Visited a university rescue-robotics group. They want an electric rescue drone that fetches one stranded person standing up, with no pilot aboard. They need five a year for their own flight experiments, and their technicians will strip and refit each craft with hand tools.

**Flight**
- It carries 80 kg and flies for 6 minutes, on dry days up to 25 °C with wind to 4 m/s.
- Empty mass is to be 100 kg.
- If one battery fails, the craft must still come down under power.
- The ground crew must be able to cut all power from outside the rotors.

**Room**
- It must stand no higher than 2.4 m, which their hall door fixes.
- It must land on a pad 3.5 m across and stand on a 10 degree slope without tipping.
- Blades must turn at least 2 m above the ground.

**The passenger**
- Trial passengers measure up to 1.65 m in boots and helmet.
- They are untrained and perhaps shaken, so the step up is to be 200 mm at most, with something to hold on to.
- The floor must take 2,750 N in a hard landing, three and a half times the passenger's weight.
- The passenger must see and talk with the remote operator. The group supplies a 12-inch tablet computer for this, 280 by 200 by 7 mm, with a USB-C socket in the middle of its left edge.

**Money and making**
- They can spend about 60,000 euro a craft, batteries included.
- We would build it in our own prototype machine shop. We lay up no carbon or glass laminate, and five a year won't pay for steel moulds.
- They expect to change things between flights, so a damaged part should be replaceable alone.

They asked for our layout and an honest list of what we can't promise.

# The design

**Rotors above the head, under a 2.4 m door**

Three heights compete: the step, the passenger and the machinery. Rotors beside or under the platform would make a low craft, but their blades would turn at leg height and break the 2 m rule. So the rotors go overhead, and the person stands on a platform hung below them. The deck's top is 147 mm up, the head's underside 2,019 mm, and the canopy's hump ends at 2,390 mm. That leaves 1,872 mm of standing room and 371 mm for everything that flies.

I expect 195 kg loaded, or 1,913 N, so each of four rotors lifts 478 N in hover. Two-bladed carbon propellers of 40 by 13 inches should give 480 N at 22.5 N m and 3,840 rpm, and 750 N at 35 N m and 4,800 rpm. Four times 750 N is 1.57 times the weight, my reserve for climbing and gusts.

With the motors 1,000 mm from the centre, neighbouring tips clear by 1,414 − 1,016 = 398 mm, and the craft spans 3,016 mm. The pad would just admit 48-inch propellers. Hover torque at a given thrust grows with diameter, to 22.5 × 1.2 = 27 N m, which is the whole continuous rating of my motor, and the arms would grow by about 140 mm.

Eight rotors would survive the loss of one. But a stator, magnet ring, controller and propeller weigh 4.8 kg, so four more sets of this size add 19 kg. Smaller motors would add less, but I am short of mass already. So I drew four, and a lost rotor brings the craft down. To carry anyone it needs eight smaller ones on eight arms, able to land it with one stopped; their size and mass have to be worked out.

**Power for six minutes**

Hover takes 22.5 N m × 402 rad/s = 9.05 kW at each shaft, and about 40.3 kW from the batteries. At 50 V that would be over 800 A. Two 14-cell packs in series give 103.6 V and, as they sag under load, 410 A. Two such strings run in parallel, each with its own fused disconnect, contactor and current sensor. Each gives 205 A, and 0.1 h of that is 20.5 Ah of its 25 Ah.

One string alone would carry 437 A in hover, on terminals rated 500 A and a 450 A fuse. By estimate that just holds a hover, 3 % under the fuse's rating, with nothing sure for gusts.

Each contactor is held by its own latch, fed from two 12 V supplies. A radio stop receiver or a key switch drops a latch by grounding it, so a lead that parts stops nothing. The crew opens both strings by radio. That alone would leave the 12 V supplies live until someone reached the keys, so each stop receiver must also trip a relay on the safety board, which shuts off its string's supply until the key resets it. That relay isn't in the model yet.

**Motors**

I buy the 150 by 35 mm stator and its magnet ring, rated 27 N m and 40 N m at peak, and build them onto our own turned base, bell and shaft. The propeller bolts straight to the bell, with no gears. Two 6005 bearings stand 58 mm apart, centre to centre. The lower one takes the lift, at most 750 N against a static rating of about 6.5 kN. The bell's six spokes double as fan vanes. I estimate 100 °C at the winding and 75 °C at the controller after six minutes at 25 °C.

**Arms that must not sing with the rotors**

At full thrust the arm bends by 750 N × 0.628 m = 471 N m at the outer face of its last root clamp. A 50 mm tube with a 2 mm wall has a section modulus of 3,480 mm³ and would see 135 MPa, which 6061-T6 bears. Stiffness decides against it. I estimate the pod's twist mode at 82 to 90 Hz with a 5 mm wall, just above the rotors' top 80 turns a second. The thin tube would bring it to about 0.7 of that, close to the 64 turns of hover. So the wall is 5 mm and the stress 65 MPa.

The two blades' passing still crosses the twist mode in an empty descent and the nodding mode in a loaded climb. Each arm therefore carries a tuned ring damper, and the motor bolts have wedge-lock washers.

The arms lie between two laser-cut 7075 plates, 70 mm apart, in split clamps. One milled half, used 44 times, does nearly all of this.

**Cage, deck and legs**

Four 50 by 2 mm posts stand on a 440 mm square, each in one 2,105 mm length. Slit collars and sockets pinch them without play, and a cross bolt at each end is a second load path. One handrail runs along the front and each side, about 0.8 m above the deck, and the rear is open. Someone could fall out in flight, so the cage needs a higher rail, a knee rail, a rear gate that opens outward and latches itself, and a harness, anchored to the cage, that a shaken person can put on alone. Hinges, latch and anchors have to be worked out for the pull of a falling person. The tablet tilts on a crossbar between the front posts. A horn and a gooseneck microphone carry speech.

A hard landing loads more than the floor. At 3.5 g the 102 kg above the platform adds 3.5 kN through the posts. Each leg is a pair of 4 mm 7075 plates. At its middle window the moment is 688 N × 0.535 m + 875 N × 0.365 m = 687 N m. On 8,850 mm³ that is 78 MPa, or about 95 with the strips' own shear bending. The 4 mm deck spans 262 mm between the legs. Loaded along its centre line it sees 131 MPa, and perhaps 200 under two feet. Both stay under half of what 7075-T6 yields at.

The skids stand 1,070 mm apart. Their straight tubes are hard 7075, which won't bend, so the raised tips are bent from 6061-T4 and bonded on.

**Making five a year**

The price aim and the missing moulds settle the shells. The canopy and belly are ABS, vacuum-formed over one raised tool each, which asks for draft and round edges. The pods are printed in ASA. Plates are laser-cut, tubes are sawn stock, and clamps are milled to a few patterns. Propellers, controllers, packs and switchgear are bought.

**Leads, assembly and service**

Each arm's two 25 mm² leads, a CAN cable and a pulse lead run inside the tube and loop back to the controller in the pod. The power leads start from two copper busbars in an insulating box at the centre. The tablet's lead rises inside the left front post.

Skids, legs and decks go together first. The posts then line up the collars before these are bolted down. The head is built separately, lowered onto the posts, bolted and pinched. It comes off the same way, once the canopy is off and the tablet's lead is unplugged. The packs charge in place through sockets on the disconnects, so the canopy stays on between flights. Service plugs go in last.

**What holds and what doesn't**

- Payload 80 kg: to be tested; the thrust figures allow it.
- Six minutes: to be tested. It uses 82 % of the charge, but assumes propellers at 0.82 of ideal efficiency. At 0.70 it would use about 96 %.
- Empty mass 100 kg: missed. I count 115 kg: packs with trays and straps 28.5, motors and rotors 29.5, centre frame and arms 18.5, platform 12.5, posts 9, shells 8.5, the rest 8.5. The power leads come on top, with 3.8 kg of copper, so thrust, current and charge must be worked out again. Will the group take a craft of 119 kg or more?
- Height: met, 2,390 mm. That leaves only 10 mm under the door, so the craft must be slid through it and not carried.
- Pad: met in size, 3.02 m over the tips. Landing within the 0.24 m left each side isn't shown; plain satellite fixes err by more, so it needs a correction signal.
- Slope: met by estimate. Empty, the centre of mass is about 1.85 m up, so it tips at 16 degrees. On the slope a pull of some 230 N at a rail would tip it too, so boarding needs a longer and wider stance.
- Blade height: met, 2.27 m at the lowest edge.
- Standing room 1,872 mm and step 147 mm: met.
- Something to hold: met by posts and rails.
- Floor load: met with the passenger between the legs, at about 200 MPa by estimate. At the rear edge, which overhangs a leg by 89 mm, the stress has yet to be worked out.
- Wind and 25 °C: to be tested.
- Dry days only: respected; the pods are open to rain.
- One failed battery: missed late in the flight, else to be tested. The ratings barely cover hover, and after six minutes the other string's last 4.5 Ah would hold it for only 37 seconds. Both strings need larger, heavier packs and switchgear, sized for a gusty descent from the greatest trial height, and a wider canopy to cover them.
- Power cut from outside: missed as drawn. By radio the crew opens both contactors, but the 12 V supplies stay live until the relays are in. A stop lead that parts in flight leaves its string live, so each needs a second. Then it is to be tried on the ground with each craft. The packs will stay live as far as the contactors and converters, and the operator's link to the passenger will go dead with the rest.
- Tablet: met; the pocket is 281 by 201 mm. Speech: missed, since horn and microphone point forward, away from the passenger. He or she needs a headset that fits with the helmet and has its own microphone, to be tested against the rotors' noise.
- Hand tools and single replacement: met for screwed and clamped parts, missed for bonded and pressed ones. Would ready-joined spares do, such as a skid with its clamps and tips?
- 60,000 euro: not costed, which must be done before release. Stock tube, repeated clamps and tool-free plates serve it.

The weak spots are mine. There is no spare rotor. The rear gap is 374 mm between the rail clamps, so most adults turn a shoulder to step in; wider-set posts would cure that. The cage has no diagonals and sways at about 47 N/mm, which the flight controller could excite; that has to be worked out, and diagonals added if it does. On hard ground the craft stands on its skid clamps, with the tubes 5 mm clear, and can rock by almost a degree; the tubes need 5 mm pads. The rotors' wash, some 30 m/s, passes close to the passenger, who needs a visor; it must be measured round a dummy first. The arm frequencies need a tap test and a run-up before anyone boards.

I have yet to draw these changes into the model that follows. Rotors, rails, gate, harness, batteries, headset, stop relays and leads, and skids hold up its release. The verdicts on payload, flight time, height, pad, slope and blade height are for the craft as drawn, and I must work them out again with the new rotors and packs.

design.py (build123d, millimetres) builds the pieces and their assembly, and ends with product, the parts list, where each made piece names the folder of its shop programs. Its other words: bodies: what moves as one, the first standing still; joins: how the copies of a body hold; joints: a tree, each at 0 in the pose drawn; holds_by: the pair that keeps a setting, or hand, or load; stops: copies that meet at the end of a range; cables: drawn only; order: each copy with the way it comes from, and how far; show: about six seconds of the product at work; carries: the load of its use; yearly: how many are made in a year; spec: the ratings, loads, sizes and flows of such a product; drives: what moves each axis; tools: tool points with their payload; balances: it walks, flies, swims or balances. Part 1 of 4:

FILE: design.py
"""Rescue drone: a quadcopter that carries one standing person. x points aft, y to the passenger's right."""

import functools
import math
from collections import namedtuple

from build123d import *

# Laser-cut edges are drawn sharp; those of plates too large for the tumbler are broken by hand

LOW = (Align.CENTER, Align.CENTER, Align.MIN)
HIGH = (Align.CENTER, Align.CENTER, Align.MAX)
X, Y, Z = Vector(1, 0, 0), Vector(0, 1, 0), Vector(0, 0, 1)
SIDES, DIAGONALS = (-1, 1), (45, 135, 225, 315)
PITCH = {3: 0.5, 4: 0.7, 5: 0.8, 6: 1, 10: 1.5}  # ISO metric coarse
CLEAR = {3: 3.4, 4: 4.5, 5: 5.5, 6: 6.6, 10: 11}  # ISO 273 medium
INSERT_LENGTH = {3: 5, 4: 8}
EDGE_BREAK = 0.5
CUTTER_CORNER, EAR_CORNER = 4.5, 1.5
GLUE_GAP = 0.15

# Rotors
ARM_REACH, ARM_Z = 1000, 2095
ARMS = {"front": 180, "left": 270, "rear": 0, "right": 90}  # bearing of each arm
BLADE_ANGLES = {"front": 101, "left": 1, "rear": 130, "right": 10}
ARM_D, ARM_WALL = 50, 5  # the wall keeps the pods' twist mode above the rotors' top turning speed
ARM_START, ARM_END, ARM_BUSH_BORE = 130, ARM_REACH + 45, 37
ARM_POWER_Y, ARM_CAN_Y, ARM_PULSE_Y = -8, 7.5, 14  # where the leads lie in the tube
# The blades' passing crosses the pod's twist and nodding modes, 82 to 90 and 136 to 146 Hz. A tuned damper on each arm halves the
# larger peak: 80 N m in nodding, 11 MPa in the tube; 50 N m in twist, a seventh of what the clamps hold
DAMPER_AT, DAMPER_D, DAMPER_W, DAMPER_SLEEVE_D, DAMPER_LENGTH, DAMPER_GRIP = ARM_REACH - 100, 66, 32, 56, 42, 1.5

# Skids and legs
SKID_D, SKID_WALL, SKID_Y, SKID_Z = 40, 2, 535, 25
SKID_STRAIGHT, SKID_BEND_R, SKID_BEND, SKID_TIP = 1110, 100, 45, 60
JOINER_LAND, JOINER_SPIGOT, JOINER_BORE = 2, 40, 32
SKID_LENGTH = SKID_STRAIGHT - 2 * (SKID_TIP + JOINER_LAND)
LEG_X, LEG_T, LEG_GAP = 150, 4, 30
LEG_BACK = [(170, 143), (400, 98), (526, 53)]  # y, z of the upper arc
LEG_BELLY = [(512, 12), (400, 45), (262, 55)]  # and of the lower one
LEG_SPACERS = [(284, 88), (366, 77), (450, 56)]
LEG_WINDOW, LEG_WINDOW_PITCH, LEG_WINDOW_CORNER = (72, 46), 84, 10  # three, between the decks
LEG_BLOCK_Y, LEG_BLOCK_W, LEG_BLOCK_BOLTS = 140, 20, (27, 61)
SKID_CLAMP_TILT, SKID_CLAMP_BOLT = 25, (42, -3)

# Platform
DECK_SIZE, DECK_CORNER = 516, 10
DECK_WINDOW, DECK_WINDOW_CORNER = (250, 200), 30  # in the lower deck, between the legs
LOWER_DECK_Z, LOWER_DECK_T, UPPER_DECK_T = 53, 2, 4
STANDOFF_D, STANDOFF_LENGTH = 10, 88
GAP_Z = LOWER_DECK_Z + LOWER_DECK_T
UPPER_DECK_Z = GAP_Z + STANDOFF_LENGTH
DECK_TOP = UPPER_DECK_Z + UPPER_DECK_T
DECK_STANDOFFS = [(118, 222), (222, 125)]
COLLAR_D, COLLAR_H, COLLAR_FLANGE, COLLAR_FLANGE_T, COLLAR_CORNER = 57, 28, 66, 5, 6
COLLAR_BOLT_PITCH, COLLAR_PIN_Z, COLLAR_ROOT_R = 52, 17, 6.5
DECK_SLEEVE_D, DECK_SLEEVE_WALL = 55, 2
TOE_D, TOE_LENGTH, TOE_OFFSET, TOE_SPACER, TOE_PITCH = 10, 350, 238, 40, 145
TOE_SIDES = (90, 180, 270)  # the rear is open for boarding

# Cage
POST_XY, POST_D, POST_WALL, POST_BORE, GLUE_PORT_D = 220, 50, 2, 50.3, 3
CORNERS = [(-POST_XY, -POST_XY), (POST_XY, -POST_XY), (POST_XY, POST_XY), (-POST_XY, POST_XY)]
POST_FOOT = LOWER_DECK_Z - COLLAR_H
WAIST_D, WAIST_Z, WAIST_LENGTH = 56, 870, 126
SIDE_RAIL_Z, FRONT_RAIL_Z = 968, 986
RAIL_D, RAIL_WALL = 25, 2
RAIL_END_D, RAIL_END_LENGTH, RAIL_END_FLOOR, RAIL_END_BORE = 32, 38, 6, 25.2
BAR_D, BAR_WALL, BAR_Z, BAR_LENGTH = 28, 2, 1293, 376
BAR_SLOT_W, BAR_SLOT_DEPTH, TABLET_SWING = 6, 4.5, 25  # the tablet's screws run in two slots
BAR_EYE_X, BAR_SEAT_X, BAR_SEAT_T = 41, 32, 8  # on the lug of the post clamp
CABLE_HOLE_D, PLUG_HOLE_D, POST_CABLE_Z = 9, 14, 1355  # a USB-C plug passes the larger hole

# Drawn tube is within 0.15 of its size; a slit clamp is bored over it, slides on freely and closes by its screw
# Slit clamps: tabs are x0, x1, y0, y1; the slit runs out through the last tab at slit_y, and the pinch screw crosses it at pinch_x
Clamp = namedtuple("Clamp", "bore outside thick tabs slit_y pinch_x screw")
SLIT, CLAMP_PLAY = 3, 0.2
SKID_CLAMP = Clamp(SKID_D + CLAMP_PLAY, 50, 20, [(0, 51, -13, 18)], 8.5, 31, 5)
RAIL_CLAMP = Clamp(WAIST_D + CLAMP_PLAY, 66, 18, [(0, 44, -14, 14), (-47, 0, -10.5, 10.5)], 0, -40, 5)
POST_CLAMP = Clamp(POST_D + CLAMP_PLAY, 60, 18, [(0, 52, -11, 11), (-44, 0, -10.5, 10.5)], 0, -37, 5)
BAR_CLAMP = Clamp(BAR_D + CLAMP_PLAY, 36, 16, [(0, 26, -8, 8), (-30, 0, -8, 8)], 0, -24.5, 4)
COLLAR = Clamp(POST_D + CLAMP_PLAY, COLLAR_D, COLLAR_H, [(0, 43, -10.5, 10.5)], 0, 36, 5)
RAIL_PAD, BAR_FOOT = RAIL_CLAMP.tabs[0][1], BAR_CLAMP.tabs[0][1]
RAIL_LENGTH = 2 * (POST_XY - RAIL_PAD - RAIL_END_FLOOR) - 1

# Tablet
TABLET_TILT, TABLET_RISE, TABLET_CLAMP_Y = 48, 41, 115
HOUSING_W, HOUSING_H, HOUSING_T, HOUSING_CORNER, HOUSING_EDGE = 320, 232, 22, 10, 4
HOUSING_FLOOR, HOUSING_LEDGE, HOUSING_SLEEVE_D, HOUSING_CABLE = 7, 8, 8, (-122, 58)
HOUSING_WASHER = (5.3, 15, 1.2)  # ISO 7093, M5
TABLET_W, TABLET_H, TABLET_T, TABLET_CORNER, TABLET_PLAY = 280, 200, 7, 10, 0.5
USB_TONGUE, USB_GRIP, USB_LEAD_X = (6.5, 8.3, 2.4), (11, 20, 6.4), -147  # USB Type-C, angled, in the middle of the tablet's left edge
BUTTON_Y, BUTTON_SIZE, FINGER_HOLE = 60, (2, 14, 2.5), (15, 30)  # the power button on its right edge
HOUSING_RECESSES = [(-TABLET_W / 2, 27, 28, 82, HOUSING_FLOOR), (TABLET_W / 2, BUTTON_Y, 28, 34, 12)]  # x, y, width, height, floor
BEZEL_T, BEZEL_SCREW_PITCH = 2, (301, 190)

# Centre frame
LOWER_PLATE_T, UPPER_PLATE_T, PLATE_GAP, ARM_BOLT_Y = 3, 4, 70, 33
ARM_CLAMP_W, ARM_CLAMP_T, ARM_CLAMP_GAP = 80, 12, 2  # an arm clamp is two like halves
LOWER_PLATE_TOP, UPPER_PLATE_Z = ARM_Z - PLATE_GAP / 2, ARM_Z + PLATE_GAP / 2
LOWER_PLATE_Z, UPPER_PLATE_TOP = LOWER_PLATE_TOP - LOWER_PLATE_T, UPPER_PLATE_Z + UPPER_PLATE_T
PLATE_SIZE, PLATE_CORNER, TONGUE_REACH, TONGUE_W, SPUR_REACH, SPUR_W = 536, 46, 380, 110, 462, 58
ROOT_CLAMPS, MOTOR_CLAMPS = (150, 222, 294, 366), (ARM_REACH - ARM_BOLT_Y, ARM_REACH + ARM_BOLT_Y)
LOCATED_CLAMPS = (ROOT_CLAMPS[0], MOTOR_CLAMPS[0])  # a screw's tip enters the arm at these
WINDOW_AT, WINDOW_SIZE, WINDOW_CORNER, WINDOW_INNER_CORNER, CENTRE_HOLE_D, POST_VENT_D = 119, 118, 15, 50, 100, 36
SOCKET_D, SOCKET_NOSE, SOCKET_FLANGE_D, SOCKET_FLANGE_T, SOCKET_CIRCLE = 56, 55, 84, 12, 70
# A socket is slit toward its corner, and a screw in each flange pinches it onto the post, so that the head lifts off the cage
SOCKET_BORE, SOCKET_SLIT_BEARING, SOCKET_BOLT_BEARING, SOCKET_SEAT = POST_D + CLAMP_PLAY, 225, 135, (29.5, 10)

# Canopy; heights from its lower edge
CANOPY_Z, CANOPY_SHEET, CANOPY_WALL, CANOPY_DRAFT, CANOPY_BLEND = 2036, 4, 2.85, 3, 20
CANOPY_PROFILE = [(400, 0), (396, 55), (382, 111), (355, 158), (315, 200), (263, 237), (196, 273), (100, 300), (0, 308)]
CANOPY_SKIRT = 10  # the forming tool runs this far below the trimmed edge
SHOULDER_ROWS = [(300, 136, 152), (580, 75, 125)]  # reach, half width at the foot, height
SHOULDER_END, SHOULDER_LEAN, SHOULDER_DRAFT, SHOULDER_EDGE, SHOULDER_NOSE = 562, 9, 15, 28, 10
HUMP_LENGTH, HUMP_WIDTH, HUMP_TOP, HUMP_DRAFT, HUMP_EDGE = 543, 154, 354, 5, 16
ARM_NOTCH_W, TRIM_W, TRIM_LIP = 56, 7, 1.5
STEP_W, STEP_H, STEP_CORNER = 120, 33, 6  # the notch widens under the arm; its corners are rounded

# Belly and what hangs from it
BELLY_SHEET, BELLY_WALL, BELLY_R, BELLY_H, BELLY_DRAFT, BELLY_EDGE = 3, 2.75, 386, 28, 12, 10  # 5 clear of the skirt
BELLY_SPACER, BELLY_SCREW_R, BELLY_POST_HOLE = 35, 240, 58
BELLY_FLOOR = LOWER_PLATE_Z - BELLY_SPACER
BELLY_Z = BELLY_FLOOR - BELLY_WALL
BLOCK_BEARINGS = [quarter + turn for quarter in range(0, 360, 90) for turn in (30, 60)]
BLOCK_R, BLOCK_W, BLOCK_PROFILE = 364, 24, [(354, 0), (374, 0), (374, 28), (400, 49), (400, 80), (385, 80), (354, 30)]
HORN_PIVOT, HORN_TILT, HORN_DROP, HORN_LUG_T = (-325, 0, 1998), 13, 74, 14
HORN_ROWS = [(-202, 195, 112, 10), (-178, 152, 105, 12), (-140, 118, 101, 20), (-95, 104, 102, 48)]  # x, width, height, corner
HORN_D, HORN_CAP_D, HORN_CAP_X, HORN_END, HORN_RIBS = 102, 108, -30, 22, 24
HORN_SCREWS, HORN_CABLE_AT, HORN_FOOT_T = [(-312, side * 42) for side in SIDES], (-310, 22), 4
MIC_AT, MIC_BEARING, MIC_DROP, MIC_BEND_R, MIC_BEND, MIC_NECK, MIC_HEAD, MIC_WASHER_T = (-315, 130), 147, 35, 100, 42, 255, 50, 2
SWITCH_AT, SWITCH_D, SWITCH_DEPTH, SWITCH_LUG = (295, 80), 19, 30, 4.5  # the rear string's key switch

# Pods; heights from the underside, x outward from the motor's axis
POD_Z, POD_WALL, POD_MOUTH_D, POD_SLOT_W = 2040, 2, 116, 51
POD_PROFILE = [(112, 0), (121, 14), (124, 52), (120, 105), (111, 157), (97, 196), (86, 213), (79, 220)]
POD_LUG_R, POD_LUG_W, POD_LUG_BEARINGS = 97, 12, (30, 150, 210, 330)
# A funnel closes the pod round the magnet ring, so that the fan's air must pass the stator or a duct onto the controller's fins
BAFFLE_GAP, BAFFLE_Z, BAFFLE_LAND, BAFFLE_LEAN, DUCT_PLAY = 1.5, 139, 3, 40, 1
SLEEVE_ROWS = [(-150, 45, 3, 102), (-225, 41, 12, 97), (-288, 35, 20, 90), (-314, 30, 25, 85)]  # x, half width, bottom, top
SLEEVE_BLEND = [(-85, 70, 0, 148), (-107, 55, 0, 122), (-128, 47, 1, 106), SLEEVE_ROWS[0]]  # it flares into the pod
SLEEVE_LIP_Z, SLEEVE_LIP = 60.5, (52, 50)  # this ellipse blunts the flare's feather edge
SLEEVE_WALL, SLEEVE_SPLIT, COVER_SCREW_Y, COVER_NOTCH_W = 2.5, 45, 30, 6.5
SLEEVE_TIP, SLEEVE_RING_CORD, SLEEVE_RING_SEAT_D = SLEEVE_ROWS[-1][0], 3, 55  # an O-ring steadies the tip on the arm
SLEEVE_TRIM_D, SLEEVE_TRIM_T = 60, 2
COVER_SEATS = [(-160, 20), (-250, 34)]  # x and height of the screws' seats
COVER_SCREWS = [(x, side * COVER_SCREW_Y) for x, _ in COVER_SEATS for side in SIDES]
COVER_CHEEK = 8  # the solid cheeks reach this far past their screws
GRILLE_D, GRILLE_T, GRILLE_EYE, GRILLE_OPENINGS, GRILLE_WEDGE = 214, 2, 22, 8, (24, 84, 13)  # wedge: inner and outer radius, half angle
GRILLE_NOTCH_X, GRILLE_NOTCH_W, GRILLE_SCREW_PITCH = -83, 36, 132
GRILLE_TRIM_D, GRILLE_TRIM_LAP, GRILLE_TRIM_LIP = 218.5, 4, 1

# Motors; heights from the top of the motor plate
MOTOR_PLATE_D, MOTOR_PLATE_T, MOTOR_VENT_CORNER = 212, 4, 15
MOTOR_VENTS = [(0, 60, 60), (90, 68, 104), (180, 60, 60), (270, 60, 104)]  # bearing, inner radius, width
MOTOR_Z = UPPER_PLATE_Z + MOTOR_PLATE_T
BASE_D, BASE_T, BASE_PILOT_D, BASE_PILOT, TOWER_D, TOWER_TOP, TOWER_BORE = 108, 18, 54, 4, 66, 84, 42
BASE_HOLES, BASE_HOLE_D, BASE_HOLE_R = 8, 13, 44  # lighten the foot
# ISO 15, 6005-2RS with clearance C4, of which the two fits leave 0.01; the outer rings are set with retaining compound
BEARING_BORE, BEARING_D, BEARING_W, BEARING_SPLIT = 25, 47, 12, 32
SEAT_D, JOURNAL_D = BEARING_D - 0.03, BEARING_BORE + 0.006  # within N7 and k5
BEARING_Z = (14, TOWER_TOP - BEARING_W)
STATOR_D, STATOR_Z, STATOR_STACK, STATOR_SLOTS, STATOR_HUB_D, STATOR_CIRCLE, COIL_END = 150, 40, 35, 36, 94, 80, 8
STATOR_TOP = STATOR_Z + STATOR_STACK
# The stack is of insulated 0.2 mm laminations; its teeth are as wide at the root as at the top, so the slots taper
TOOTH_W, TOOTH_ROOT_R, TOOTH_TOP_R, SLOT_LINER, SLOT_END_PLAY = 5.2, 55.5, 72.5, 0.2, 1
YOKE_D, YOKE_BORE, YOKE_Z, YOKE_TOP, AIR_GAP, MAGNETS = 168, 160, 38, 96, 1, 40
BELL_BOSS_D, BELL_Z, BELL_RIM, BELL_HUB_D, BELL_TOP, BELL_BORE, BELL_FIT = 31, 86, 98, 74, 143, 26, 0.06
# The bell's spokes are the vanes of a centrifugal fan that blows either way round, in at the pod's mouth and out by the grille. In hover
# 25 l/s pass the stator and 10 l/s the controller, which after six minutes on a day of 25 C stand at about 100 and 75 C
VANES, VANE_T, VANE_D, VANE_TOP = 6, 6, 144, 119
SECTOR_D, SECTOR_NOSE, SECTOR_CORNER, SECTOR_FLOOR = 146, 14, 7, 121
SHAFT_FIT, SHAFT_HEAD_D, SHAFT_HEAD_T, SHAFT_HEAD_Z, SHAFT_END, SHAFT_BORE, SHAFT_BORE_DEPTH = 0.06, 34, 6, 124, -2, 12, 94
# ISO 2982 locknut KM4, tightened to 35 N m; its washer MB4 has one tab in the shaft's keyway and one bent into the nut
SHAFT_THREAD, SHAFT_PITCH, SHAFT_RELIEF, SHAFT_RELIEF_D, KEYWAY_W, KEYWAY_FLOOR, KEYWAY_END = 20, 1, 3, 18.4, 4, 8.2, 9
SHAFT_NUT_D, SHAFT_NUT_H, SHAFT_NUT_SLOT, TAB_WASHER_D, TAB_WASHER_T, TAB_REACH, TABS = 32, 6, 2, 26, 1, 18, 11
SHAFT_WAIST_D, SHAFT_WAIST, SHAFT_WAIST_RAMP = 24, (32, 68), 2  # passes freely through the upper bearing
SHAFT_SHOULDER, THRUST_RING_D, THRUST_RING_T = BEARING_Z[0] + 1, 31, 6
PILOT_D, PILOT_H, PROP_CIRCLE = 12, 12, 52  # propeller hub: pilot 12, four M6 on 52
WEDGE_WASHER, RING_SCREW_SINK = (6.5, 10.8, 1.8), 0.2  # the ring's screws lie flush, to pass the pod's funnel
ESC_AT, ESC_SIZE, ESC_SCREWS = (-22, 64), (72, 40, 74), [(-22, 57), (8, 60)]  # beside the arm, its sockets toward open room
ESC_LEAD_Y, ESC_LEAD_SPREAD, ESC_PULSE_Y, ESC_CAN_Y = 56, 9.5, 69, 78
ESC_FINS, ESC_FIN_PITCH, ESC_FIN_T, ESC_FIN_H = 15, 4, 1.2, 15
PHASE_X, PHASE_YS, PHASE_Z, PHASE_BLOCK = -38, (59, 69, 79), 7, (12, 30, 13)

# Propellers, 40 x 13 inch: 480 N at 22.5 N m and 3840 rpm in hover, 750 N at 35 N m and 4800 rpm
# Each rotor is balanced with its propeller to ISO 21940 G6.3, by putty inside the bell
PROP_HUB_D, PROP_HUB_H, PROP_CAP_D, PROP_CAP_T = 96, 36, 68, 4
BLADE_CAMBER = 0.05
BLADE_ROWS = [(30, 62, 28, 10, 18), (70, 72, 21, 24, 19), (120, 94, 12, 23, 21), (180, 102, 9, 17, 22), (260, 94, 7, 12.5, 24),
              (350, 76, 5, 9.5, 25), (440, 55, 3.5, 7.5, 27), (490, 38, 2.5, 6.5, 28),
              (508, 20, 1.6, 6.5, 28)]  # radius, chord, thickness, angle, height

# Supply and avionics
# The rear packs make one string, with its own disconnect, contactor, sensor, converter and key; the front one is the same, turned half round
STRINGS = {"rear": 0, "front": 180}
PACK_SIZE, PACK_AT, PACK_POLE_Z, PACK_POLE_D, PACK_POLE_H = (210, 160, 98), (110, 130), (45, 75), 22, 16  # minus below plus, on the outer end
PACK_PLUG = (-80, 0)  # the data socket, on top
TRAY_T, TRAY_BEND_R, TRAY_H, TRAY_PLAY, TRAY_SCREW_X, TRAY_WINDOW, HEAD_HOLE_D, PAD_T = 1.5, 1.5, 30, 1, 80, (116, 110), 14, 8
TRAY_L, TRAY_W = (size + 2 * (TRAY_PLAY + TRAY_T) for size in PACK_SIZE[:2])
PACK_Z = UPPER_PLATE_TOP + TRAY_T + PAD_T
STRAP_X, STRAP_W, STRAP_T = (85, 155), 25, 1.5
BUCKLE_Y, BUCKLE_SIZE, STRAP_TAIL_DROP = -55, (32, 40, 10), 65  # the tail runs on over the pack and down its outer side
BUSBAR_D, BUSBAR_T, LUG_R, LUG_T, LUG_D, LUG_REACH, ARM_FUSE_D, ARM_FUSE_BODY, ARM_FUSE_REACH = 108, 6, 42, 3, 11, 33, 19, (15, 49), 65
LUG_WASHER = (6.4, 14, 1.5)  # DIN 6796, M6, drawn pressed flat
FEED_AT, FEED_D, FEED_H, FEED_THREAD, FEED_STUD, FEED_PASS_D = (22, 14), 22, 22, 10, 19, 30
INSULATOR_H, INSULATOR_STUD, INSULATOR_HOLE, INSULATORS = 18, 12, 8, [(0, -26), (0, 26)]
MINUS_Z = LOWER_PLATE_TOP + INSULATOR_H
PLUS_Z = MINUS_Z + BUSBAR_T + INSULATOR_H
# The busbars lie in an insulating box of two storeys: minus and its lugs in the tray, plus and its fuses on the barrier, under the lid
BOX_WALL, BOX_D, BOX_TROUGH_W, BOX_BOSS_R, BOX_BOSS_D, BOX_PLAY = 2, 116, 25, 62, 11, 0.5
BOX_TRAY_REACH, BOX_BARRIER_REACH, CRADLE_R, CRADLE_T, INSULATOR_PASS_D, KEY_HOLE_D, ARM_LEAD_D = 82, 112, 80, 6, 19.5, 7, 10
MINUS_LEAD_Z, PLUS_LEAD_Z = MINUS_Z - LUG_D / 2, PLUS_Z + BUSBAR_T + LUG_T / 2
BARRIER_Z, LID_Z = MINUS_Z + BUSBAR_T + 2, PLUS_LEAD_Z + ARM_FUSE_D / 2 + BOX_PLAY
BUS_H, BARREL_D, BARREL, EAR_T, EAR_Y, PLUG_H = 41, 18, 8, 3, 38, 5
CONTACTOR_X, CONTACTOR_D, CONTACTOR_H = 186, 56, 64
# A disconnect hangs beside the arm in the open shoulder; its plug is pulled, and the charger plugged in, from below
DISCONNECT_AT, DISCONNECT_SIZE, DISCONNECT_TOP, DISCONNECT_HANDLE = (427, 49), (64, 38, 92), 24, 24
SERVICE_PLUG, SERVICE_GRIP, DISCONNECT_EDGE = (52, 26, 50), (60, 34, 4), 12  # the plug passes the belly's rim by 6
DISCONNECT_SCREWS, DISCONNECT_POLES, DISCONNECT_POLE_Z = [(-22, -29), (22, -29)], (10, -10), 14
DISCONNECT_TAPS, CHARGE_SOCKET, CHARGE_WALL = [(-6, -32), (6, -32)], (10.4, 21, 16), 2  # plus out, minus in; the socket takes an XT90 plug
SENSOR_AT, SENSOR_SIZE, SENSOR_EAR_Y = (250, -37), (44, 30, 52), 24
CONVERTER_AT, CONVERTER_SIZE = (245, 70), (40, 60, 22)
SHELF_SIZE, SHELF_T, SHELF_SLOT_X, SHELF_SLOT, SHELF_SLOT_CORNER = (456, 92), 4, 53, (26, 74), 8
SHELF_WINDOW = (90, 56)  # under the board
SHELF_POSTS = [(-205, -40), (-75, -32), (-75, 32), (75, -32), (75, 32), (205, 40)]
SHELF_Z = UPPER_PLATE_TOP + STANDOFF_LENGTH
SHELF_TOP = SHELF_Z + SHELF_T
# Four gel mounts of 0.9 N/mm hold the flight controller at 27 Hz upright and 12 Hz sideways, well under the rotors' 48 to 80 Hz
BUFFER_D, BUFFER_WAIST_D, BUFFER_H, BUFFER_PLATE, BUFFER_STUD, BUFFER_HOLE, BUFFER_BUSH_D, BUFFER_PITCH = 15, 9, 15, 1.5, 10, 4, 6.24, 60
AUTOPILOT_SIZE, RADIO_X, RADIO_SIZE = (46, 60, 28), -132, (50, 60, 20)
STOP_XS, STOP_SIZE = (-92, -178), (24, 48, 16)  # a stop receiver for each string
GNSS_X, GNSS_H = 218, 110  # two receivers; the line between them gives the heading, so no compass is flown
INTERCOM_AT, INTERCOM_SIZE, INTERCOM_EAR_Y = (-WINDOW_AT, WINDOW_AT), (70, 108, 22), 68
BOARD_X, BOARD_SIZE, BOARD_T, BOARD_CORNER, BOARD_HOLE_PITCH, BOARD_STANDOFF = 138, (136, 92), 1.6, 3, (112, 80), 8
BOARD_Z = SHELF_TOP + BOARD_STANDOFF
BOARD_SIDES = {"front": -1, "rear": 1}  # each string has its own end of the board
BOARD_PLUGS = {"intercom": (-14, 38), "radio": (10, 38),
               **{f"{string} {name}": (side * x, y) for string, side in BOARD_SIDES.items()
                  for name, x, y in (("converter", 38, 38), ("key", 61, 21), ("stop", 61, 7), ("coil", 61, -6), ("autopilot", 61, -21))},
               **{f"{arm} arm": (-45 + 13 * k, -39) for k, arm in enumerate(ARMS)}, **{f"pack {k + 1}": (6 + 13 * k, -39) for k in range(4)}}


# ---------------------------------------------------------------- Helpers

def quad(x, y):
    return [(sx * x, sy * y) for sx, sy in ((-1, -1), (1, -1), (1, 1), (-1, 1))]


def polar(radius, bearing):
    return radius * math.cos(math.radians(bearing)), radius * math.sin(math.radians(bearing))


def turned(points, bearings=(0, 90, 180, 270)):
    return [tuple(Vector(*point).rotate(Axis.Z, bearing))[:2] for bearing in bearings for point in points]


def inset(points, wall, first, last):
    """A rising profile of radius and height, moved inward by wall; first and last are its directions at the ends."""
    ways = [first, *((c[0] - a[0], c[1] - a[1]) for a, c in zip(points, points[2:])), last]
    return [(r - wall * dz / math.hypot(dr, dz), z + wall * dr / math.hypot(dr, dz)) for (r, z), (dr, dz) in zip(points, ways)]


def holes(points, d):
    """Round holes in the open sketch."""
    with Locations(*points):
        Circle(d / 2, mode=Mode.SUBTRACT)


Bore = namedtuple("Bore", "at along d depth thread thread_depth", defaults=(None, None))  # a hole that is drilled in a jig


def tapped(at, along, size, depth):
    return Bore(at, along, size - PITCH[size], depth + 3 * PITCH[size], size, depth)


def drill(bores):
    """Drilled and tapped holes in the open part."""
    bores = list(bores)
    for cuts in ([(bore, bore.d, bore.depth) for bore in bores], [(bore, bore.thread, bore.thread_depth) for bore in bores if bore.thread]):
        if cuts:
            add([Solid.make_cylinder(d / 2, depth, Plane(bore.at, z_dir=bore.along)) for bore, d, depth in cuts], mode=Mode.SUBTRACT)


def radial(bearing, outside, z, d, depth):
    return Bore((*polar(outside / 2, bearing), z), -X.rotate(Axis.Z, bearing), d, depth)


def cross_hole(z, outside, d, bearing=0):
    return radial(bearing, outside, z, d, outside + 2)


def broken(points, corners):
    """The profile with a chamfer at each of the numbered corners."""
    out = []
    for k, point in enumerate(points):
        here = Vector(point)
        sides = (Vector(points[k - 1]), Vector(points[(k + 1) % len(points)]))
        out += [tuple(here + (side - here).normalized() * EDGE_BREAK)[:2] for side in sides] if k in corners else [point]
    return out


def turned_part(profile, bores=()):
    """A half section of radius and height, revolved, and its drilled holes."""
    with BuildPart() as part:
        with BuildSketch(Plane.XZ):
            Polygon(*profile, align=None)
        revolve(axis=Axis.Z)
        drill(bores)
    return part.part


def tube(outside, wall, length, bores=()):
    with BuildPart() as part:
        with BuildSketch():
            Circle(outside / 2)
            Circle(outside / 2 - wall, mode=Mode.SUBTRACT)
        extrude(amount=length)
        drill(bores)
    return part.part


def plate(outline, thickness, bores=()):
    with BuildPart() as part:
        extrude(outline, amount=thickness)
        drill(bores)
    return part.part


def taps(points, size, thickness):
    """Threads right through a plate."""
    return [tapped((x, y, thickness), -Z, size, thickness + 2 * PITCH[size]) for x, y in points]


# ---------------------------------------------------------------- Skids and legs

SKID_TIP_X = SKID_TIP + SKID_BEND_R * math.sin(math.radians(SKID_BEND)) + polar(SKID_TIP, SKID_BEND)[0]
SKID_TIP_Z = SKID_BEND_R * (1 - math.cos(math.radians(SKID_BEND))) + polar(SKID_TIP, SKID_BEND)[1]
CLAMP_BOLT_Y, CLAMP_BOLT_Z = turned([SKID_CLAMP_BOLT], [SKID_CLAMP_TILT])[0]
LEG_FOOT = (SKID_Y - CLAMP_BOLT_Y, SKID_Z + CLAMP_BOLT_Z)
LEG_BLOCK_HOLES = [(LEG_BLOCK_Y, GAP_Z + z) for z in LEG_BLOCK_BOLTS]
LEG_BLOCK_BORES = [tapped((0, 0, 0), Z, 5, 12), tapped((0, 0, STANDOFF_LENGTH), -Z, 5, 12),
                   *(Bore((LEG_GAP / 2, 0, z), -X, CLEAR[6], LEG_GAP + 3) for z in LEG_BLOCK_BOLTS)]
SPIGOT_R, JOINER_END = SKID_D / 2 - SKID_WALL - GLUE_GAP, JOINER_LAND + JOINER_SPIGOT
JOINER_PROFILE = broken([(JOINER_BORE / 2, -JOINER_SPIGOT), (SPIGOT_R, -JOINER_SPIGOT), (SPIGOT_R, 0), (SKID_D / 2, 0), (SKID_D / 2, JOINER_LAND),
                         (SPIGOT_R, JOINER_LAND), (SPIGOT_R, JOINER_END), (JOINER_BORE / 2, JOINER_END)], (1, 6))


def make_skid():
    """Hard tube, which can't be bent, takes the landing; the soft tips carry only their own ends."""
    return tube(SKID_D, SKID_WALL, SKID_LENGTH)


def make_skid_tip():
    with BuildPart() as tip:
        with BuildLine(Plane.XZ):
            Line((0, 0), (SKID_TIP, 0))
            bend = CenterArc((SKID_TIP, SKID_BEND_R), SKID_BEND_R, -90, SKID_BEND)
            Line(bend @ 1, (SKID_TIP_X, SKID_TIP_Z))
        with BuildSketch(Plane.YZ):
            Circle(SKID_D / 2)
            Circle(SKID_D / 2 - SKID_WALL, mode=Mode.SUBTRACT)
        sweep()
    return tip.part


def make_skid_joiner():
    return turned_part(JOINER_PROFILE)


def make_leg_plate():
    with BuildSketch() as outline:
        with BuildLine():
            Line((0, UPPER_DECK_Z), LEG_BACK[0])
            ThreePointArc(*LEG_BACK)
            Polyline(LEG_BACK[-1], (LEG_BACK[-1][0], SKID_Z), (LEG_BELLY[0][0], SKID_Z), LEG_BELLY[0])
            ThreePointArc(*LEG_BELLY)
            Polyline(LEG_BELLY[-1], (0, GAP_Z), (0, UPPER_DECK_Z))
        make_face()
        holes([(SKID_Y, SKID_Z)], SKID_D + 0.4)
        holes([*LEG_SPACERS, LEG_FOOT, *LEG_BLOCK_HOLES], CLEAR[6])
        mirror(about=Plane.YZ)
        with Locations((0, GAP_Z + STANDOFF_LENGTH / 2)), GridLocations(LEG_WINDOW_PITCH, 0, 3, 1):
            RectangleRounded(*LEG_WINDOW, LEG_WINDOW_CORNER, mode=Mode.SUBTRACT)
    return plate(outline.sketch, LEG_T)


def make_leg_block():
    with BuildPart() as block:
        Box(LEG_GAP, LEG_BLOCK_W, STANDOFF_LENGTH, align=LOW)
        drill(LEG_BLOCK_BORES)
    return block.part


# ---------------------------------------------------------------- Slit clamps

def clamp_outline(clamp, root=CUTTER_CORNER):
    with BuildSketch() as outline:
        Circle(clamp.outside / 2)
        for x0, x1, y0, y1 in clamp.tabs:
            with Locations((x0, y0)):
                Rectangle(x1 - x0, y1 - y0, align=Align.MIN)
        fillet([v for v in outline.vertices() if math.hypot(v.X, v.Y) > clamp.outside / 2 + 0.1], EAR_CORNER)
        if roots := [v for v in outline.vertices() if abs(math.hypot(v.X, v.Y) - clamp.outside / 2) < 0.01
                     and any(min(abs(v.Y - y0), abs(v.Y - y1)) < 0.01 for _, _, y0, y1 in clamp.tabs)]:
            fillet(roots, root)
    return outline.sketch


def pinch_bores(clamp):
    """Clearance in the near ear, thread in the far one."""
    low, top = clamp.tabs[-1][2:]
    mouth = (clamp.pinch_x, top, clamp.thick / 2)
    return [tapped(mouth, -Y, clamp.screw, min(top - low + 2, 24)), Bore(mouth, -Y, CLEAR[clamp.screw], top - clamp.slit_y - 0.5)]


def foot_bore(clamp, size):
    """A thread from the lug's end into the bore."""
    reach = clamp.tabs[0][1]
    return tapped((reach, 0, clamp.thick / 2), -X, size, reach - clamp.bore / 2 + 3)


def tube_seat(bore, thick):
    """Cuts a tube's seat through the open part, with a lead-in on both faces."""
    r, lead_in = bore / 2, bore / 2 + EDGE_BREAK
    add(turned_part([(0, 0), (lead_in, 0), (r, EDGE_BREAK), (r, thick - EDGE_BREAK), (lead_in, thick), (0, thick)]), mode=Mode.SUBTRACT)


def bore_and_slit(clamp):
    tube_seat(clamp.bore, clamp.thick)
    with Locations((clamp.pinch_x, clamp.slit_y, 0)):
        Box(2 * abs(clamp.pinch_x), SLIT, clamp.thick, align=LOW, mode=Mode.SUBTRACT)


def slit_clamp(clamp, bores):
    with BuildPart() as part:
        extrude(clamp_outline(clamp), amount=clamp.thick)
        bore_and_slit(clamp)
        drill(bores)
    return part.part


SKID_CLAMP_BORES = [*pinch_bores(SKID_CLAMP), Bore((*SKID_CLAMP_BOLT, SKID_CLAMP.thick), -Z, CLEAR[6], SKID_CLAMP.thick + 3)]
RAIL_CLAMP_BORES = [*pinch_bores(RAIL_CLAMP), foot_bore(RAIL_CLAMP, 6)]
POST_CLAMP_BORES = [*pinch_bores(POST_CLAMP), Bore((BAR_EYE_X, 0, 0), Z, CLEAR[5], BAR_SEAT_T + 3)]
BAR_CLAMP_BORES = [*pinch_bores(BAR_CLAMP), foot_bore(BAR_CLAMP, 5)]


def make_skid_clamp():
    return slit_clamp(SKID_CLAMP, SKID_CLAMP_BORES)


def make_rail_clamp():
    return slit_clamp(RAIL_CLAMP, RAIL_CLAMP_BORES)


def make_bar_clamp():
    return slit_clamp(BAR_CLAMP, BAR_CLAMP_BORES)


def make_post_clamp():
    with BuildPart() as clamp:
        add(slit_clamp(POST_CLAMP, POST_CLAMP_BORES))
        with Locations((BAR_SEAT_X, 0, BAR_SEAT_T)):  # seat of the crossbar's eye
            Box(POST_D, POST_D, POST_CLAMP.thick, align=(Align.MIN, Align.CENTER, Align.MIN), mode=Mode.SUBTRACT)
    return clamp.part


# ---------------------------------------------------------------- Platform

COLLAR_BOLTS = quad(COLLAR_BOLT_PITCH / 2, COLLAR_BOLT_PITCH / 2)
DECK_BOLTS = [(x + dx, y + dy) for x, y in CORNERS for dx, dy in COLLAR_BOLTS]
DECK_STANDOFF_POINTS = [point for x, y in DECK_STANDOFFS for point in quad(x, y)]
DECK_SCREWS = DECK_STANDOFF_POINTS + quad(LEG_X, LEG_BLOCK_Y)
TOE_POINTS = turned([(TOE_OFFSET, k * TOE_PITCH) for k in (-1, 0, 1)], TOE_SIDES)
TOE_BORES = [cross_hole(TOE_LENGTH / 2 + k * TOE_PITCH, TOE_D, 5.2) for k in (-1, 0, 1)]
COLLAR_BORES = [*pinch_bores(COLLAR), *(radial(bearing, COLLAR_D, COLLAR_PIN_Z, CLEAR[5], 10) for bearing in (90, 270))]
STANDOFF_BORES = [tapped((0, 0, 0), Z, 5, 12), tapped((0, 0, STANDOFF_LENGTH), -Z, 5, 12)]


def deck_outline():
    with BuildSketch() as outline:
        RectangleRounded(DECK_SIZE, DECK_SIZE, DECK_CORNER)
        holes(CORNERS, POST_D + 1)
        holes(DECK_BOLTS + DECK_SCREWS, CLEAR[5])
    return outline.sketch


def make_lower_deck():
    with BuildSketch() as outline:
        add(deck_outline())
        RectangleRounded(*DECK_WINDOW, DECK_WINDOW_CORNER, mode=Mode.SUBTRACT)
    return plate(outline.sketch, LOWER_DECK_T)


def make_upper_deck():
    with BuildSketch() as outline:
        add(deck_outline())
        holes(TOE_POINTS, CLEAR[5])
    return plate(outline.sketch, UPPER_DECK_T)


def collar_flange():
    _, reach, low, high = COLLAR.tabs[0]
    with BuildSketch() as flange:
        RectangleRounded(COLLAR_FLANGE, COLLAR_FLANGE, COLLAR_CORNER)
        RectangleRounded(reach, high - low, EAR_CORNER, align=(Align.MIN, Align.CENTER))
        fillet([v for v in flange.vertices() if abs(v.X - COLLAR_FLANGE / 2) < 0.01 and abs(v.Y) < high + 0.01], COLLAR_ROOT_R)
    return flange.sketch


def make_deck_collar():
    with BuildPart() as collar:
        extrude(collar_flange(), amount=COLLAR_FLANGE_T)
        extrude(clamp_outline(COLLAR, COLLAR_ROOT_R), amount=COLLAR_H)
        bore_and_slit(COLLAR)
        with Locations(*COLLAR_BOLTS):
            Hole(CLEAR[5] / 2)
        drill(COLLAR_BORES)
    return collar.part


def make_deck_sleeve():
    return tube(DECK_SLEEVE_D, DECK_SLEEVE_WALL, STANDOFF_LENGTH)


def make_standoff():
    with BuildPart() as standoff:
        Cylinder(STANDOFF_D / 2, STANDOFF_LENGTH, align=LOW)
        drill(STANDOFF_BORES)
    return standoff.part


def make_toe_rail():
    with BuildPart() as rail:
        Cylinder(TOE_D / 2, TOE_LENGTH, align=LOW)
        drill(TOE_BORES)
    return rail.part


# ---------------------------------------------------------------- Cage

POST_LENGTH, COLLAR_BOLT_Z = UPPER_PLATE_Z - POST_FOOT, DECK_TOP + COLLAR_PIN_Z  # a post runs through in one length
POST_BORES = [cross_hole(COLLAR_BOLT_Z - POST_FOOT, POST_D, 5.2), cross_hole(ARM_Z - POST_FOOT, POST_D, 6.2, SOCKET_BOLT_BEARING)]
CABLE_POST_BORES = [*POST_BORES, radial(SOCKET_BOLT_BEARING, POST_D, POST_CABLE_Z - POST_FOOT, PLUG_HOLE_D, 10)]
WAIST_BORES = [radial(0, WAIST_D, SIDE_RAIL_Z - WAIST_Z, GLUE_PORT_D, 6)]  # the glue's port, under the rail clamp
WAIST_PROFILE = broken([(POST_BORE / 2, 0), (WAIST_D / 2, 0), (WAIST_D / 2, WAIST_LENGTH), (POST_BORE / 2, WAIST_LENGTH)], (0, 1, 2, 3))
RAIL_END_PROFILE = broken([(CLEAR[6] / 2, 0), (RAIL_END_D / 2, 0), (RAIL_END_D / 2, RAIL_END_LENGTH), (RAIL_END_BORE / 2, RAIL_END_LENGTH),
                           (RAIL_END_BORE / 2, RAIL_END_FLOOR), (CLEAR[6] / 2, RAIL_END_FLOOR)], (1, 2, 3))


def make_post():
    return tube(POST_D, POST_WALL, POST_LENGTH, POST_BORES)


def make_cable_post():
    return tube(POST_D, POST_WALL, POST_LENGTH, CABLE_POST_BORES)


def make_waist_sleeve():
    return turned_part(WAIST_PROFILE, WAIST_BORES)


def make_waist_rail():
    return tube(RAIL_D, RAIL_WALL, RAIL_LENGTH)


def make_rail_end():
    return turned_part(RAIL_END_PROFILE)


def make_crossbar():
    with BuildPart() as bar:
        add(tube(BAR_D, BAR_WALL, BAR_LENGTH))
        with Locations(*((BAR_D / 2, 0, BAR_LENGTH / 2 + side * TABLET_CLAMP_Y) for side in SIDES)):
            Box(2 * BAR_SLOT_DEPTH, BAR_D, BAR_SLOT_W, mode=Mode.SUBTRACT)
    return bar.part


# ---------------------------------------------------------------- Tablet

BEZEL_SCREWS = quad(BEZEL_SCREW_PITCH[0] / 2, BEZEL_SCREW_PITCH[1] / 2)
HOUSING_SCREWS = [(side * TABLET_CLAMP_Y, -TABLET_RISE) for side in SIDES]
HOUSING_POCKETS = [(TABLET_W + 2 * TABLET_PLAY, TABLET_H + 2 * TABLET_PLAY, HOUSING_T - TABLET_T),
                   (TABLET_W - 2 * HOUSING_LEDGE, TABLET_H - 2 * HOUSING_LEDGE, HOUSING_FLOOR)]  # width, height, floor


def make_tablet_housing():
    with BuildPart() as housing:
        with BuildSketch():
            RectangleRounded(HOUSING_W, HOUSING_H, HOUSING_CORNER)
        extrude(amount=HOUSING_T)
        fillet(housing.faces().sort_by(Axis.Z)[0].edges(), HOUSING_EDGE)
        for width, height, floor in HOUSING_POCKETS:
            with BuildSketch(Plane.XY.offset(floor)):
                RectangleRounded(width, height, TABLET_CORNER)
            extrude(amount=HOUSING_T, mode=Mode.SUBTRACT)
        for x, y, width, height, floor in HOUSING_RECESSES:  # for the plug with its lead, and for a finger at the button
            with BuildSketch(Plane.XY.offset(floor)):
                with Locations((x, y)):
                    RectangleRounded(width, height, TABLET_CORNER)
            extrude(amount=HOUSING_T, mode=Mode.SUBTRACT)
        with Locations(*HOUSING_SCREWS):
            Hole(HOUSING_SLEEVE_D / 2)
        with Locations(HOUSING_CABLE):
            Hole(PLUG_HOLE_D / 2)
        drill(Bore((x, y, HOUSING_T), -Z, 4, INSERT_LENGTH[3] + 2) for x, y in BEZEL_SCREWS)
    return housing.part


def make_tablet_bezel():
    with BuildSketch() as outline:
        RectangleRounded(HOUSING_W, HOUSING_H, HOUSING_CORNER)
        RectangleRounded(*HOUSING_POCKETS[1][:2], 3, mode=Mode.SUBTRACT)
        with Locations((TABLET_W / 2 - 1, BUTTON_Y)):
            RectangleRounded(*FINGER_HOLE, 6, align=(Align.MIN, Align.CENTER), mode=Mode.SUBTRACT)
        holes(BEZEL_SCREWS, CLEAR[3])
    return plate(outline.sketch, BEZEL_T)


def make_tablet():
    with BuildPart() as tablet:
        with BuildSketch():
            RectangleRounded(TABLET_W, TABLET_H, TABLET_CORNER)
        extrude(amount=TABLET_T)
        with Locations((TABLET_W / 2, BUTTON_Y, TABLET_T / 2)):
            Box(*BUTTON_SIZE)
        with BuildSketch(Plane((-TABLET_W / 2, 0, TABLET_T / 2), x_dir=Y, z_dir=X)):
            SlotOverall(USB_TONGUE[1] + 0.05, USB_TONGUE[2] + 0.05)
        extrude(amount=USB_TONGUE[0] + 0.2, mode=Mode.SUBTRACT)
    return tablet.part


def make_tablet_plug():
    """The origin is the socket's mouth; the lead leaves toward +y."""
    with BuildPart() as plug:
        with Locations((0, 3, 0)):
            Box(*USB_GRIP, align=(Align.MAX, Align.CENTER, Align.CENTER))
        fillet(plug.edges().filter_by(Axis.Z), 2)
        with BuildSketch(Plane.YZ):
            SlotOverall(*USB_TONGUE[1:])
        extrude(amount=USB_TONGUE[0])
    return plug.part


# ---------------------------------------------------------------- Centre frame and arms

ARM_CLAMP_BORES = [*(Bore((side * ARM_BOLT_Y, -PLATE_GAP / 2, ARM_CLAMP_T / 2), Y, CLEAR[6], PLATE_GAP / 2 + 2) for side in SIDES),
                   tapped((0, -PLATE_GAP / 2, ARM_CLAMP_T / 2), Y, 6, (PLATE_GAP - ARM_D) / 2 + 3)]
ARM_BORES = [Bore((ARM_D / 2, 0, reach - ARM_START), -X, 6.2, ARM_WALL + 4) for reach in LOCATED_CLAMPS]
ARM_CAP_BORES = [tapped((side * ARM_BOLT_Y, y, ARM_CLAMP_T / 2), way, 6, depth) for side in SIDES
                 for y, way, depth in ((-ARM_CLAMP_GAP / 2, -Y, 17), (-PLATE_GAP / 2, Y, 15))]
ARM_CAP_BOLTS, ROOT_BOLTS = (turned([(reach, side * ARM_BOLT_Y) for reach in reaches for side in SIDES])
                             for reaches in (ROOT_CLAMPS[:1], ROOT_CLAMPS[1:]))
SOCKET_HOLES = turned([(SOCKET_CIRCLE / 2, 0)], (90, 180, 270))  # the slit lies on +x
SOCKET_SCREWS = turned([(CORNERS[0][0] + x, CORNERS[0][1] + y) for x, y in turned(SOCKET_HOLES, [SOCKET_SLIT_BEARING])])

SOCKET_PROFILE = broken([(SOCKET_BORE / 2, -SOCKET_NOSE), (SOCKET_D / 2, -SOCKET_NOSE), (SOCKET_D / 2, 0), (SOCKET_FLANGE_D / 2, 0),
                         (SOCKET_FLANGE_D / 2, SOCKET_FLANGE_T), (SOCKET_D / 2, SOCKET_FLANGE_T), (SOCKET_D / 2, PLATE_GAP - SOCKET_FLANGE_T),
                         (SOCKET_FLANGE_D / 2, PLATE_GAP - SOCKET_FLANGE_T), (SOCKET_FLANGE_D / 2, PLATE_GAP), (SOCKET_BORE / 2, PLATE_GAP)],
                        (0, 1, 3, 8, 9))
SOCKET_PINCHES = [(SOCKET_CIRCLE / 2, SOCKET_SEAT[1], z) for z in (SOCKET_FLANGE_T / 2, PLATE_GAP - SOCKET_FLANGE_T / 2)]
SOCKET_BORES = [*(tapped((x, y, z), way, 5, SOCKET_FLANGE_T + 2) for x, y in SOCKET_HOLES for z, way in ((0, Z), (PLATE_GAP, -Z))),
                *(bore for mouth in SOCKET_PINCHES for bore in (tapped(mouth, -Y, 5, 23), Bore(mouth, -Y, CLEAR[5], SOCKET_SEAT[1] - 0.5))),
                cross_hole(PLATE_GAP / 2, SOCKET_D, 6.2, SOCKET_BOLT_BEARING - SOCKET_SLIT_BEARING)]
LUG_POINTS, BOX_SCREWS = turned([(LUG_R, 0)]), turned([(BOX_BOSS_R, 0)], DIAGONALS)
BELLY_SCREWS = turned([(BELLY_SCREW_R, 0)])
INTERCOM_SCREWS = [(INTERCOM_AT[0], INTERCOM_AT[1] + side * INTERCOM_EAR_Y) for side in SIDES]
TRAY_SCREWS = [(x + side * TRAY_SCREW_X, y) for x, y in quad(*PACK_AT) for side in SIDES]
SWITCHGEAR = [((CONTACTOR_X, 0), EAR_Y), (SENSOR_AT, SENSOR_EAR_Y), (CONVERTER_AT, EAR_Y)]  # place, and reach of the ears
SWITCHGEAR_SCREWS = turned([*((x, y + side * reach) for (x, y), reach in SWITCHGEAR for side in SIDES),
                            *((DISCONNECT_AT[0] + x, DISCONNECT_AT[1] + y) for x, y in DISCONNECT_SCREWS)], STRINGS.values())
LOWER_PLATE_BORES = taps(INTERCOM_SCREWS, 4, LOWER_PLATE_T)
UPPER_PLATE_BORES = taps(TRAY_SCREWS + SWITCHGEAR_SCREWS, 4, UPPER_PLATE_T)


def arm_clamp_outline():
    with BuildSketch() as outline:
        with Locations((0, -ARM_CLAMP_GAP / 2)):
            RectangleRounded(ARM_CLAMP_W, (PLATE_GAP - ARM_CLAMP_GAP) / 2, EAR_CORNER, align=(Align.CENTER, Align.MAX))
    return outline.sketch


def clamp_half(bores):
    with BuildPart() as half:
        extrude(arm_clamp_outline(), amount=ARM_CLAMP_T)
        tube_seat(ARM_D, ARM_CLAMP_T)
        drill(bores)
    return half.part


def make_arm_clamp():
    """One half; two through bolts draw a pair onto the tube."""
    return clamp_half(ARM_CLAMP_BORES)


def make_arm_cap():
    """The innermost upper half is tapped, so that its pair clamps the arm while the frame is still open."""
    return clamp_half(ARM_CAP_BORES)


def make_arm():
    return tube(ARM_D, ARM_WALL, ARM_END - ARM_START, ARM_BORES)


def make_post_socket():
    with BuildPart() as socket:
        add(turned_part(SOCKET_PROFILE))
        with Locations((0, 0, -SOCKET_NOSE)):
            Box(SOCKET_FLANGE_D, SLIT, SOCKET_NOSE + PLATE_GAP, align=(Align.MIN, Align.CENTER, Align.MIN), mode=Mode.SUBTRACT)
        with Locations(SOCKET_SEAT):  # seats of the pinch screws' heads
            Box(SOCKET_D, SOCKET_D, PLATE_GAP, align=Align.MIN, mode=Mode.SUBTRACT)
        drill(SOCKET_BORES)
    return socket.part


def make_arm_seal():
    """Shuts the tube's outer end round its four leads; x is down, as on the arm."""
    with BuildPart() as seal:
        add(turned_part([(0, -8), (ARM_D / 2 - ARM_WALL, -8), (ARM_D / 2 - ARM_WALL, 0), (ARM_D / 2 - 2, 0), (ARM_D / 2 - 2, 2), (0, 2)]))
        for points, d in (([(side * ESC_LEAD_SPREAD, ARM_POWER_Y) for side in SIDES], ARM_LEAD_D), ([(0, ARM_CAN_Y)], 4), ([(0, ARM_PULSE_Y)], 3)):
            with Locations(*points):
                Hole(d / 2)
    return seal.part


def make_damper_ring():
    """Bonded on a butyl sleeve, whose neck is banded to the tube; the band is not drawn"""
    bore, r = DAMPER_SLEEVE_D / 2, DAMPER_D / 2
    return turned_part(broken([(bore, 0), (r, 0), (r, DAMPER_W), (bore, DAMPER_W)], (1, 2)))


def plate_window():
    """Well rounded toward the centre, where the plate carries the arms' moments across."""
    with BuildSketch() as window:
        with Locations((WINDOW_AT, WINDOW_AT)):
            Rectangle(WINDOW_SIZE, WINDOW_SIZE)
        inner, *others = window.vertices().sort_by_distance((0, 0, 0))
        fillet(others, WINDOW_CORNER)
        fillet(window.vertices().sort_by_distance(inner)[0], WINDOW_INNER_CORNER)
    return window.sketch


def centre_plate_outline():
    with BuildSketch() as outline:
        RectangleRounded(PLATE_SIZE, PLATE_SIZE, PLATE_CORNER)
        for turn in (0, 90):
            RectangleRounded(2 * TONGUE_REACH, TONGUE_W, 12, rotation=turn)
        fillet([v for v in outline.vertices() if abs(abs(v.X) + abs(v.Y) - (PLATE_SIZE + TONGUE_W) / 2) < 0.01], 30)
        holes(ROOT_BOLTS, CLEAR[6])
        holes(SOCKET_SCREWS, CLEAR[5])
        with PolarLocations(0, 4):
            add(plate_window(), mode=Mode.SUBTRACT)
    return outline.sketch


def lower_plate_outline():
    with BuildSketch() as outline:
        add(centre_plate_outline())
        holes(CORNERS, SOCKET_D + 0.4)
        holes(turned([(LOCATED_CLAMPS[0], 0)]) + INSULATORS, CLEAR[6])
        holes(ARM_CAP_BOLTS, CAP_HEADS[6][0] + 1)
        holes(BELLY_SCREWS + HORN_SCREWS + BOX_SCREWS, 6.4)  # self-clinching nuts M5
        holes(LUG_POINTS, KEY_HOLE_D + 1)  # a key reaches the minus lugs' screws
    return outline.sketch


def upper_plate_outline():
    with BuildSketch() as outline:
        add(centre_plate_outline())
        RectangleRounded(2 * SPUR_REACH, SPUR_W, 8)  # two spurs carry the disconnects
        fillet([v for v in outline.vertices() if abs(abs(v.X) - TONGUE_REACH) + abs(abs(v.Y) - SPUR_W / 2) < 0.01], 4)
        holes([(0, 0)], CENTRE_HOLE_D)
        holes(CORNERS, POST_VENT_D)
        holes(ARM_CAP_BOLTS, CLEAR[6])
        holes(SHELF_POSTS, CLEAR[5])
        with Locations(*(point for x in STRAP_X for side in SIDES for point in quad(x, PACK_AT[1] + side * (TRAY_W + STRAP_T) / 2))):
            SlotOverall(STRAP_W + 6, 4.5, mode=Mode.SUBTRACT)
    return outline.sketch


def make_lower_centre_plate():
    return plate(lower_plate_outline(), LOWER_PLATE_T, LOWER_PLATE_BORES)


def make_upper_centre_plate():
    return plate(upper_plate_outline(), UPPER_PLATE_T, UPPER_PLATE_BORES)


# ---------------------------------------------------------------- Canopy and belly

NOTCH_Z = ARM_Z - CANOPY_Z
TRIM_DROP = NOTCH_Z - STEP_H
BLOCK_POINTS = [polar(BLOCK_R, bearing) for bearing in BLOCK_BEARINGS]
SWITCHES, SWITCH_NOTCHES = (turned([(SWITCH_AT[0] + x, SWITCH_AT[1])], STRINGS.values()) for x in (0, SWITCH_D / 2))
BELLY_HOLES = [(CORNERS, BELLY_POST_HOLE), (BELLY_SCREWS + HORN_SCREWS, CLEAR[5]), (BLOCK_POINTS, CLEAR[4]),
               ([MIC_AT], 10.5), ([HORN_CABLE_AT], CABLE_HOLE_D), (SWITCHES, SWITCH_D + 0.3), (SWITCH_NOTCHES, SWITCH_LUG + 0.3)]


def shoulder_end(inward):
    """The leaning plane of a shoulder's end, moved inward."""
    normal = X.rotate(Axis.Y, -SHOULDER_LEAN)
    return Plane(X * SHOULDER_END - normal * inward, z_dir=normal)


@functools.cache
def dome(wall):
    lean = math.tan(math.radians(CANOPY_DRAFT))
    ways = (-lean, 1), (-1, 0)
    points = inset(CANOPY_PROFILE, wall, *ways)
    with BuildPart() as body:
        with BuildSketch(Plane.XZ):
            with BuildLine():
                Spline((points[0][0] + CANOPY_SKIRT * lean, -CANOPY_SKIRT), *points[1:], tangents=ways)
                Polyline(points[-1], (0, -CANOPY_SKIRT), (points[0][0] + CANOPY_SKIRT * lean, -CANOPY_SKIRT))
            make_face()
        revolve(axis=Axis.Z)
    return body.part


def shoulder(wall):
    (x0, w0, h0), (x1, w1, h1) = SHOULDER_ROWS
    roof = Plane((x0, 0, h0), z_dir=(h0 - h1, 0, x1 - x0))
    flanks = [Plane((x0, side * w0, 0), z_dir=(w0 - w1, side * (x1 - x0), (x1 - x0) * math.tan(math.radians(SHOULDER_DRAFT)))) for side in SIDES]
    with BuildPart() as body:
        with Locations((x0, 0, -CANOPY_SKIRT)):
            Box(x1 - x0, 3 * w0, 2 * h0, align=(Align.MIN, Align.CENTER, Align.MIN))
        for face in (roof, *flanks):
            split(bisect_by=face.offset(-wall), keep=Keep.BOTTOM)
        split(bisect_by=shoulder_end(wall), keep=Keep.BOTTOM)
        fillet(body.faces().sort_by(Axis.Z)[-1].edges().sort_by(Axis.X)[1:3], SHOULDER_EDGE - wall)
        fillet([e for e in body.faces().sort_by(Axis.X)[-1].edges() if e.center().Z > 0], SHOULDER_NOSE - wall)
    return body.part


def hump(wall):
    with BuildPart() as body:
        with BuildSketch(Plane.XY.offset(HUMP_TOP - wall)):
            SlotOverall(HUMP_LENGTH - 2 * wall, HUMP_WIDTH - 2 * wall)
        extrude(amount=-HUMP_WIDTH, taper=-HUMP_DRAFT)
        fillet(body.faces().sort_by(Axis.Z)[-1].edges(), HUMP_EDGE - wall)
    return body.part


@functools.cache
def canopy_body(wall):
    """Dome, shoulders and hump as one solid, moved inward by wall."""
    with BuildPart() as body:
        add(dome(wall))
        with PolarLocations(0, 4):
            add(shoulder(wall))
        add(hump(wall))
        crown = body.faces().filter_by(GeomType.REVOLUTION)
        creases = [e for face in crown for e in face.edges()
                   if e.center().Z > 0 and not (abs(e.center().Y) < 0.01 and e.bounding_box().size.Y < 0.01)]
        fillet(creases, CANOPY_BLEND + wall)
    return body.part


def arm_notch(width, drop):
    """An arch over the arm, across a shoulder."""
    with BuildSketch(Plane.YZ.offset(SHOULDER_END - 40)) as arch:
        with Locations((0, NOTCH_Z)):
            Circle(width / 2)
            Rectangle(width, drop, align=(Align.CENTER, Align.MAX))
    with BuildPart() as notch:
        extrude(arch.sketch, amount=50)
    return notch.part


def notch_step():
    with BuildPart() as step:
        with BuildSketch(Plane.YZ.offset(SHOULDER_END - 40)):
            RectangleRounded(STEP_W, 2 * STEP_H, STEP_CORNER)
        extrude(amount=50)
    return step.part


def make_canopy():
    with BuildPart() as canopy:
        add(canopy_body(0))
        split(bisect_by=Plane.XY)
        add(canopy_body(CANOPY_WALL), mode=Mode.SUBTRACT)
        with PolarLocations(0, 4):
            add(arm_notch(ARM_NOTCH_W, NOTCH_Z + 1), mode=Mode.SUBTRACT)
            add(notch_step(), mode=Mode.SUBTRACT)
    return canopy.part
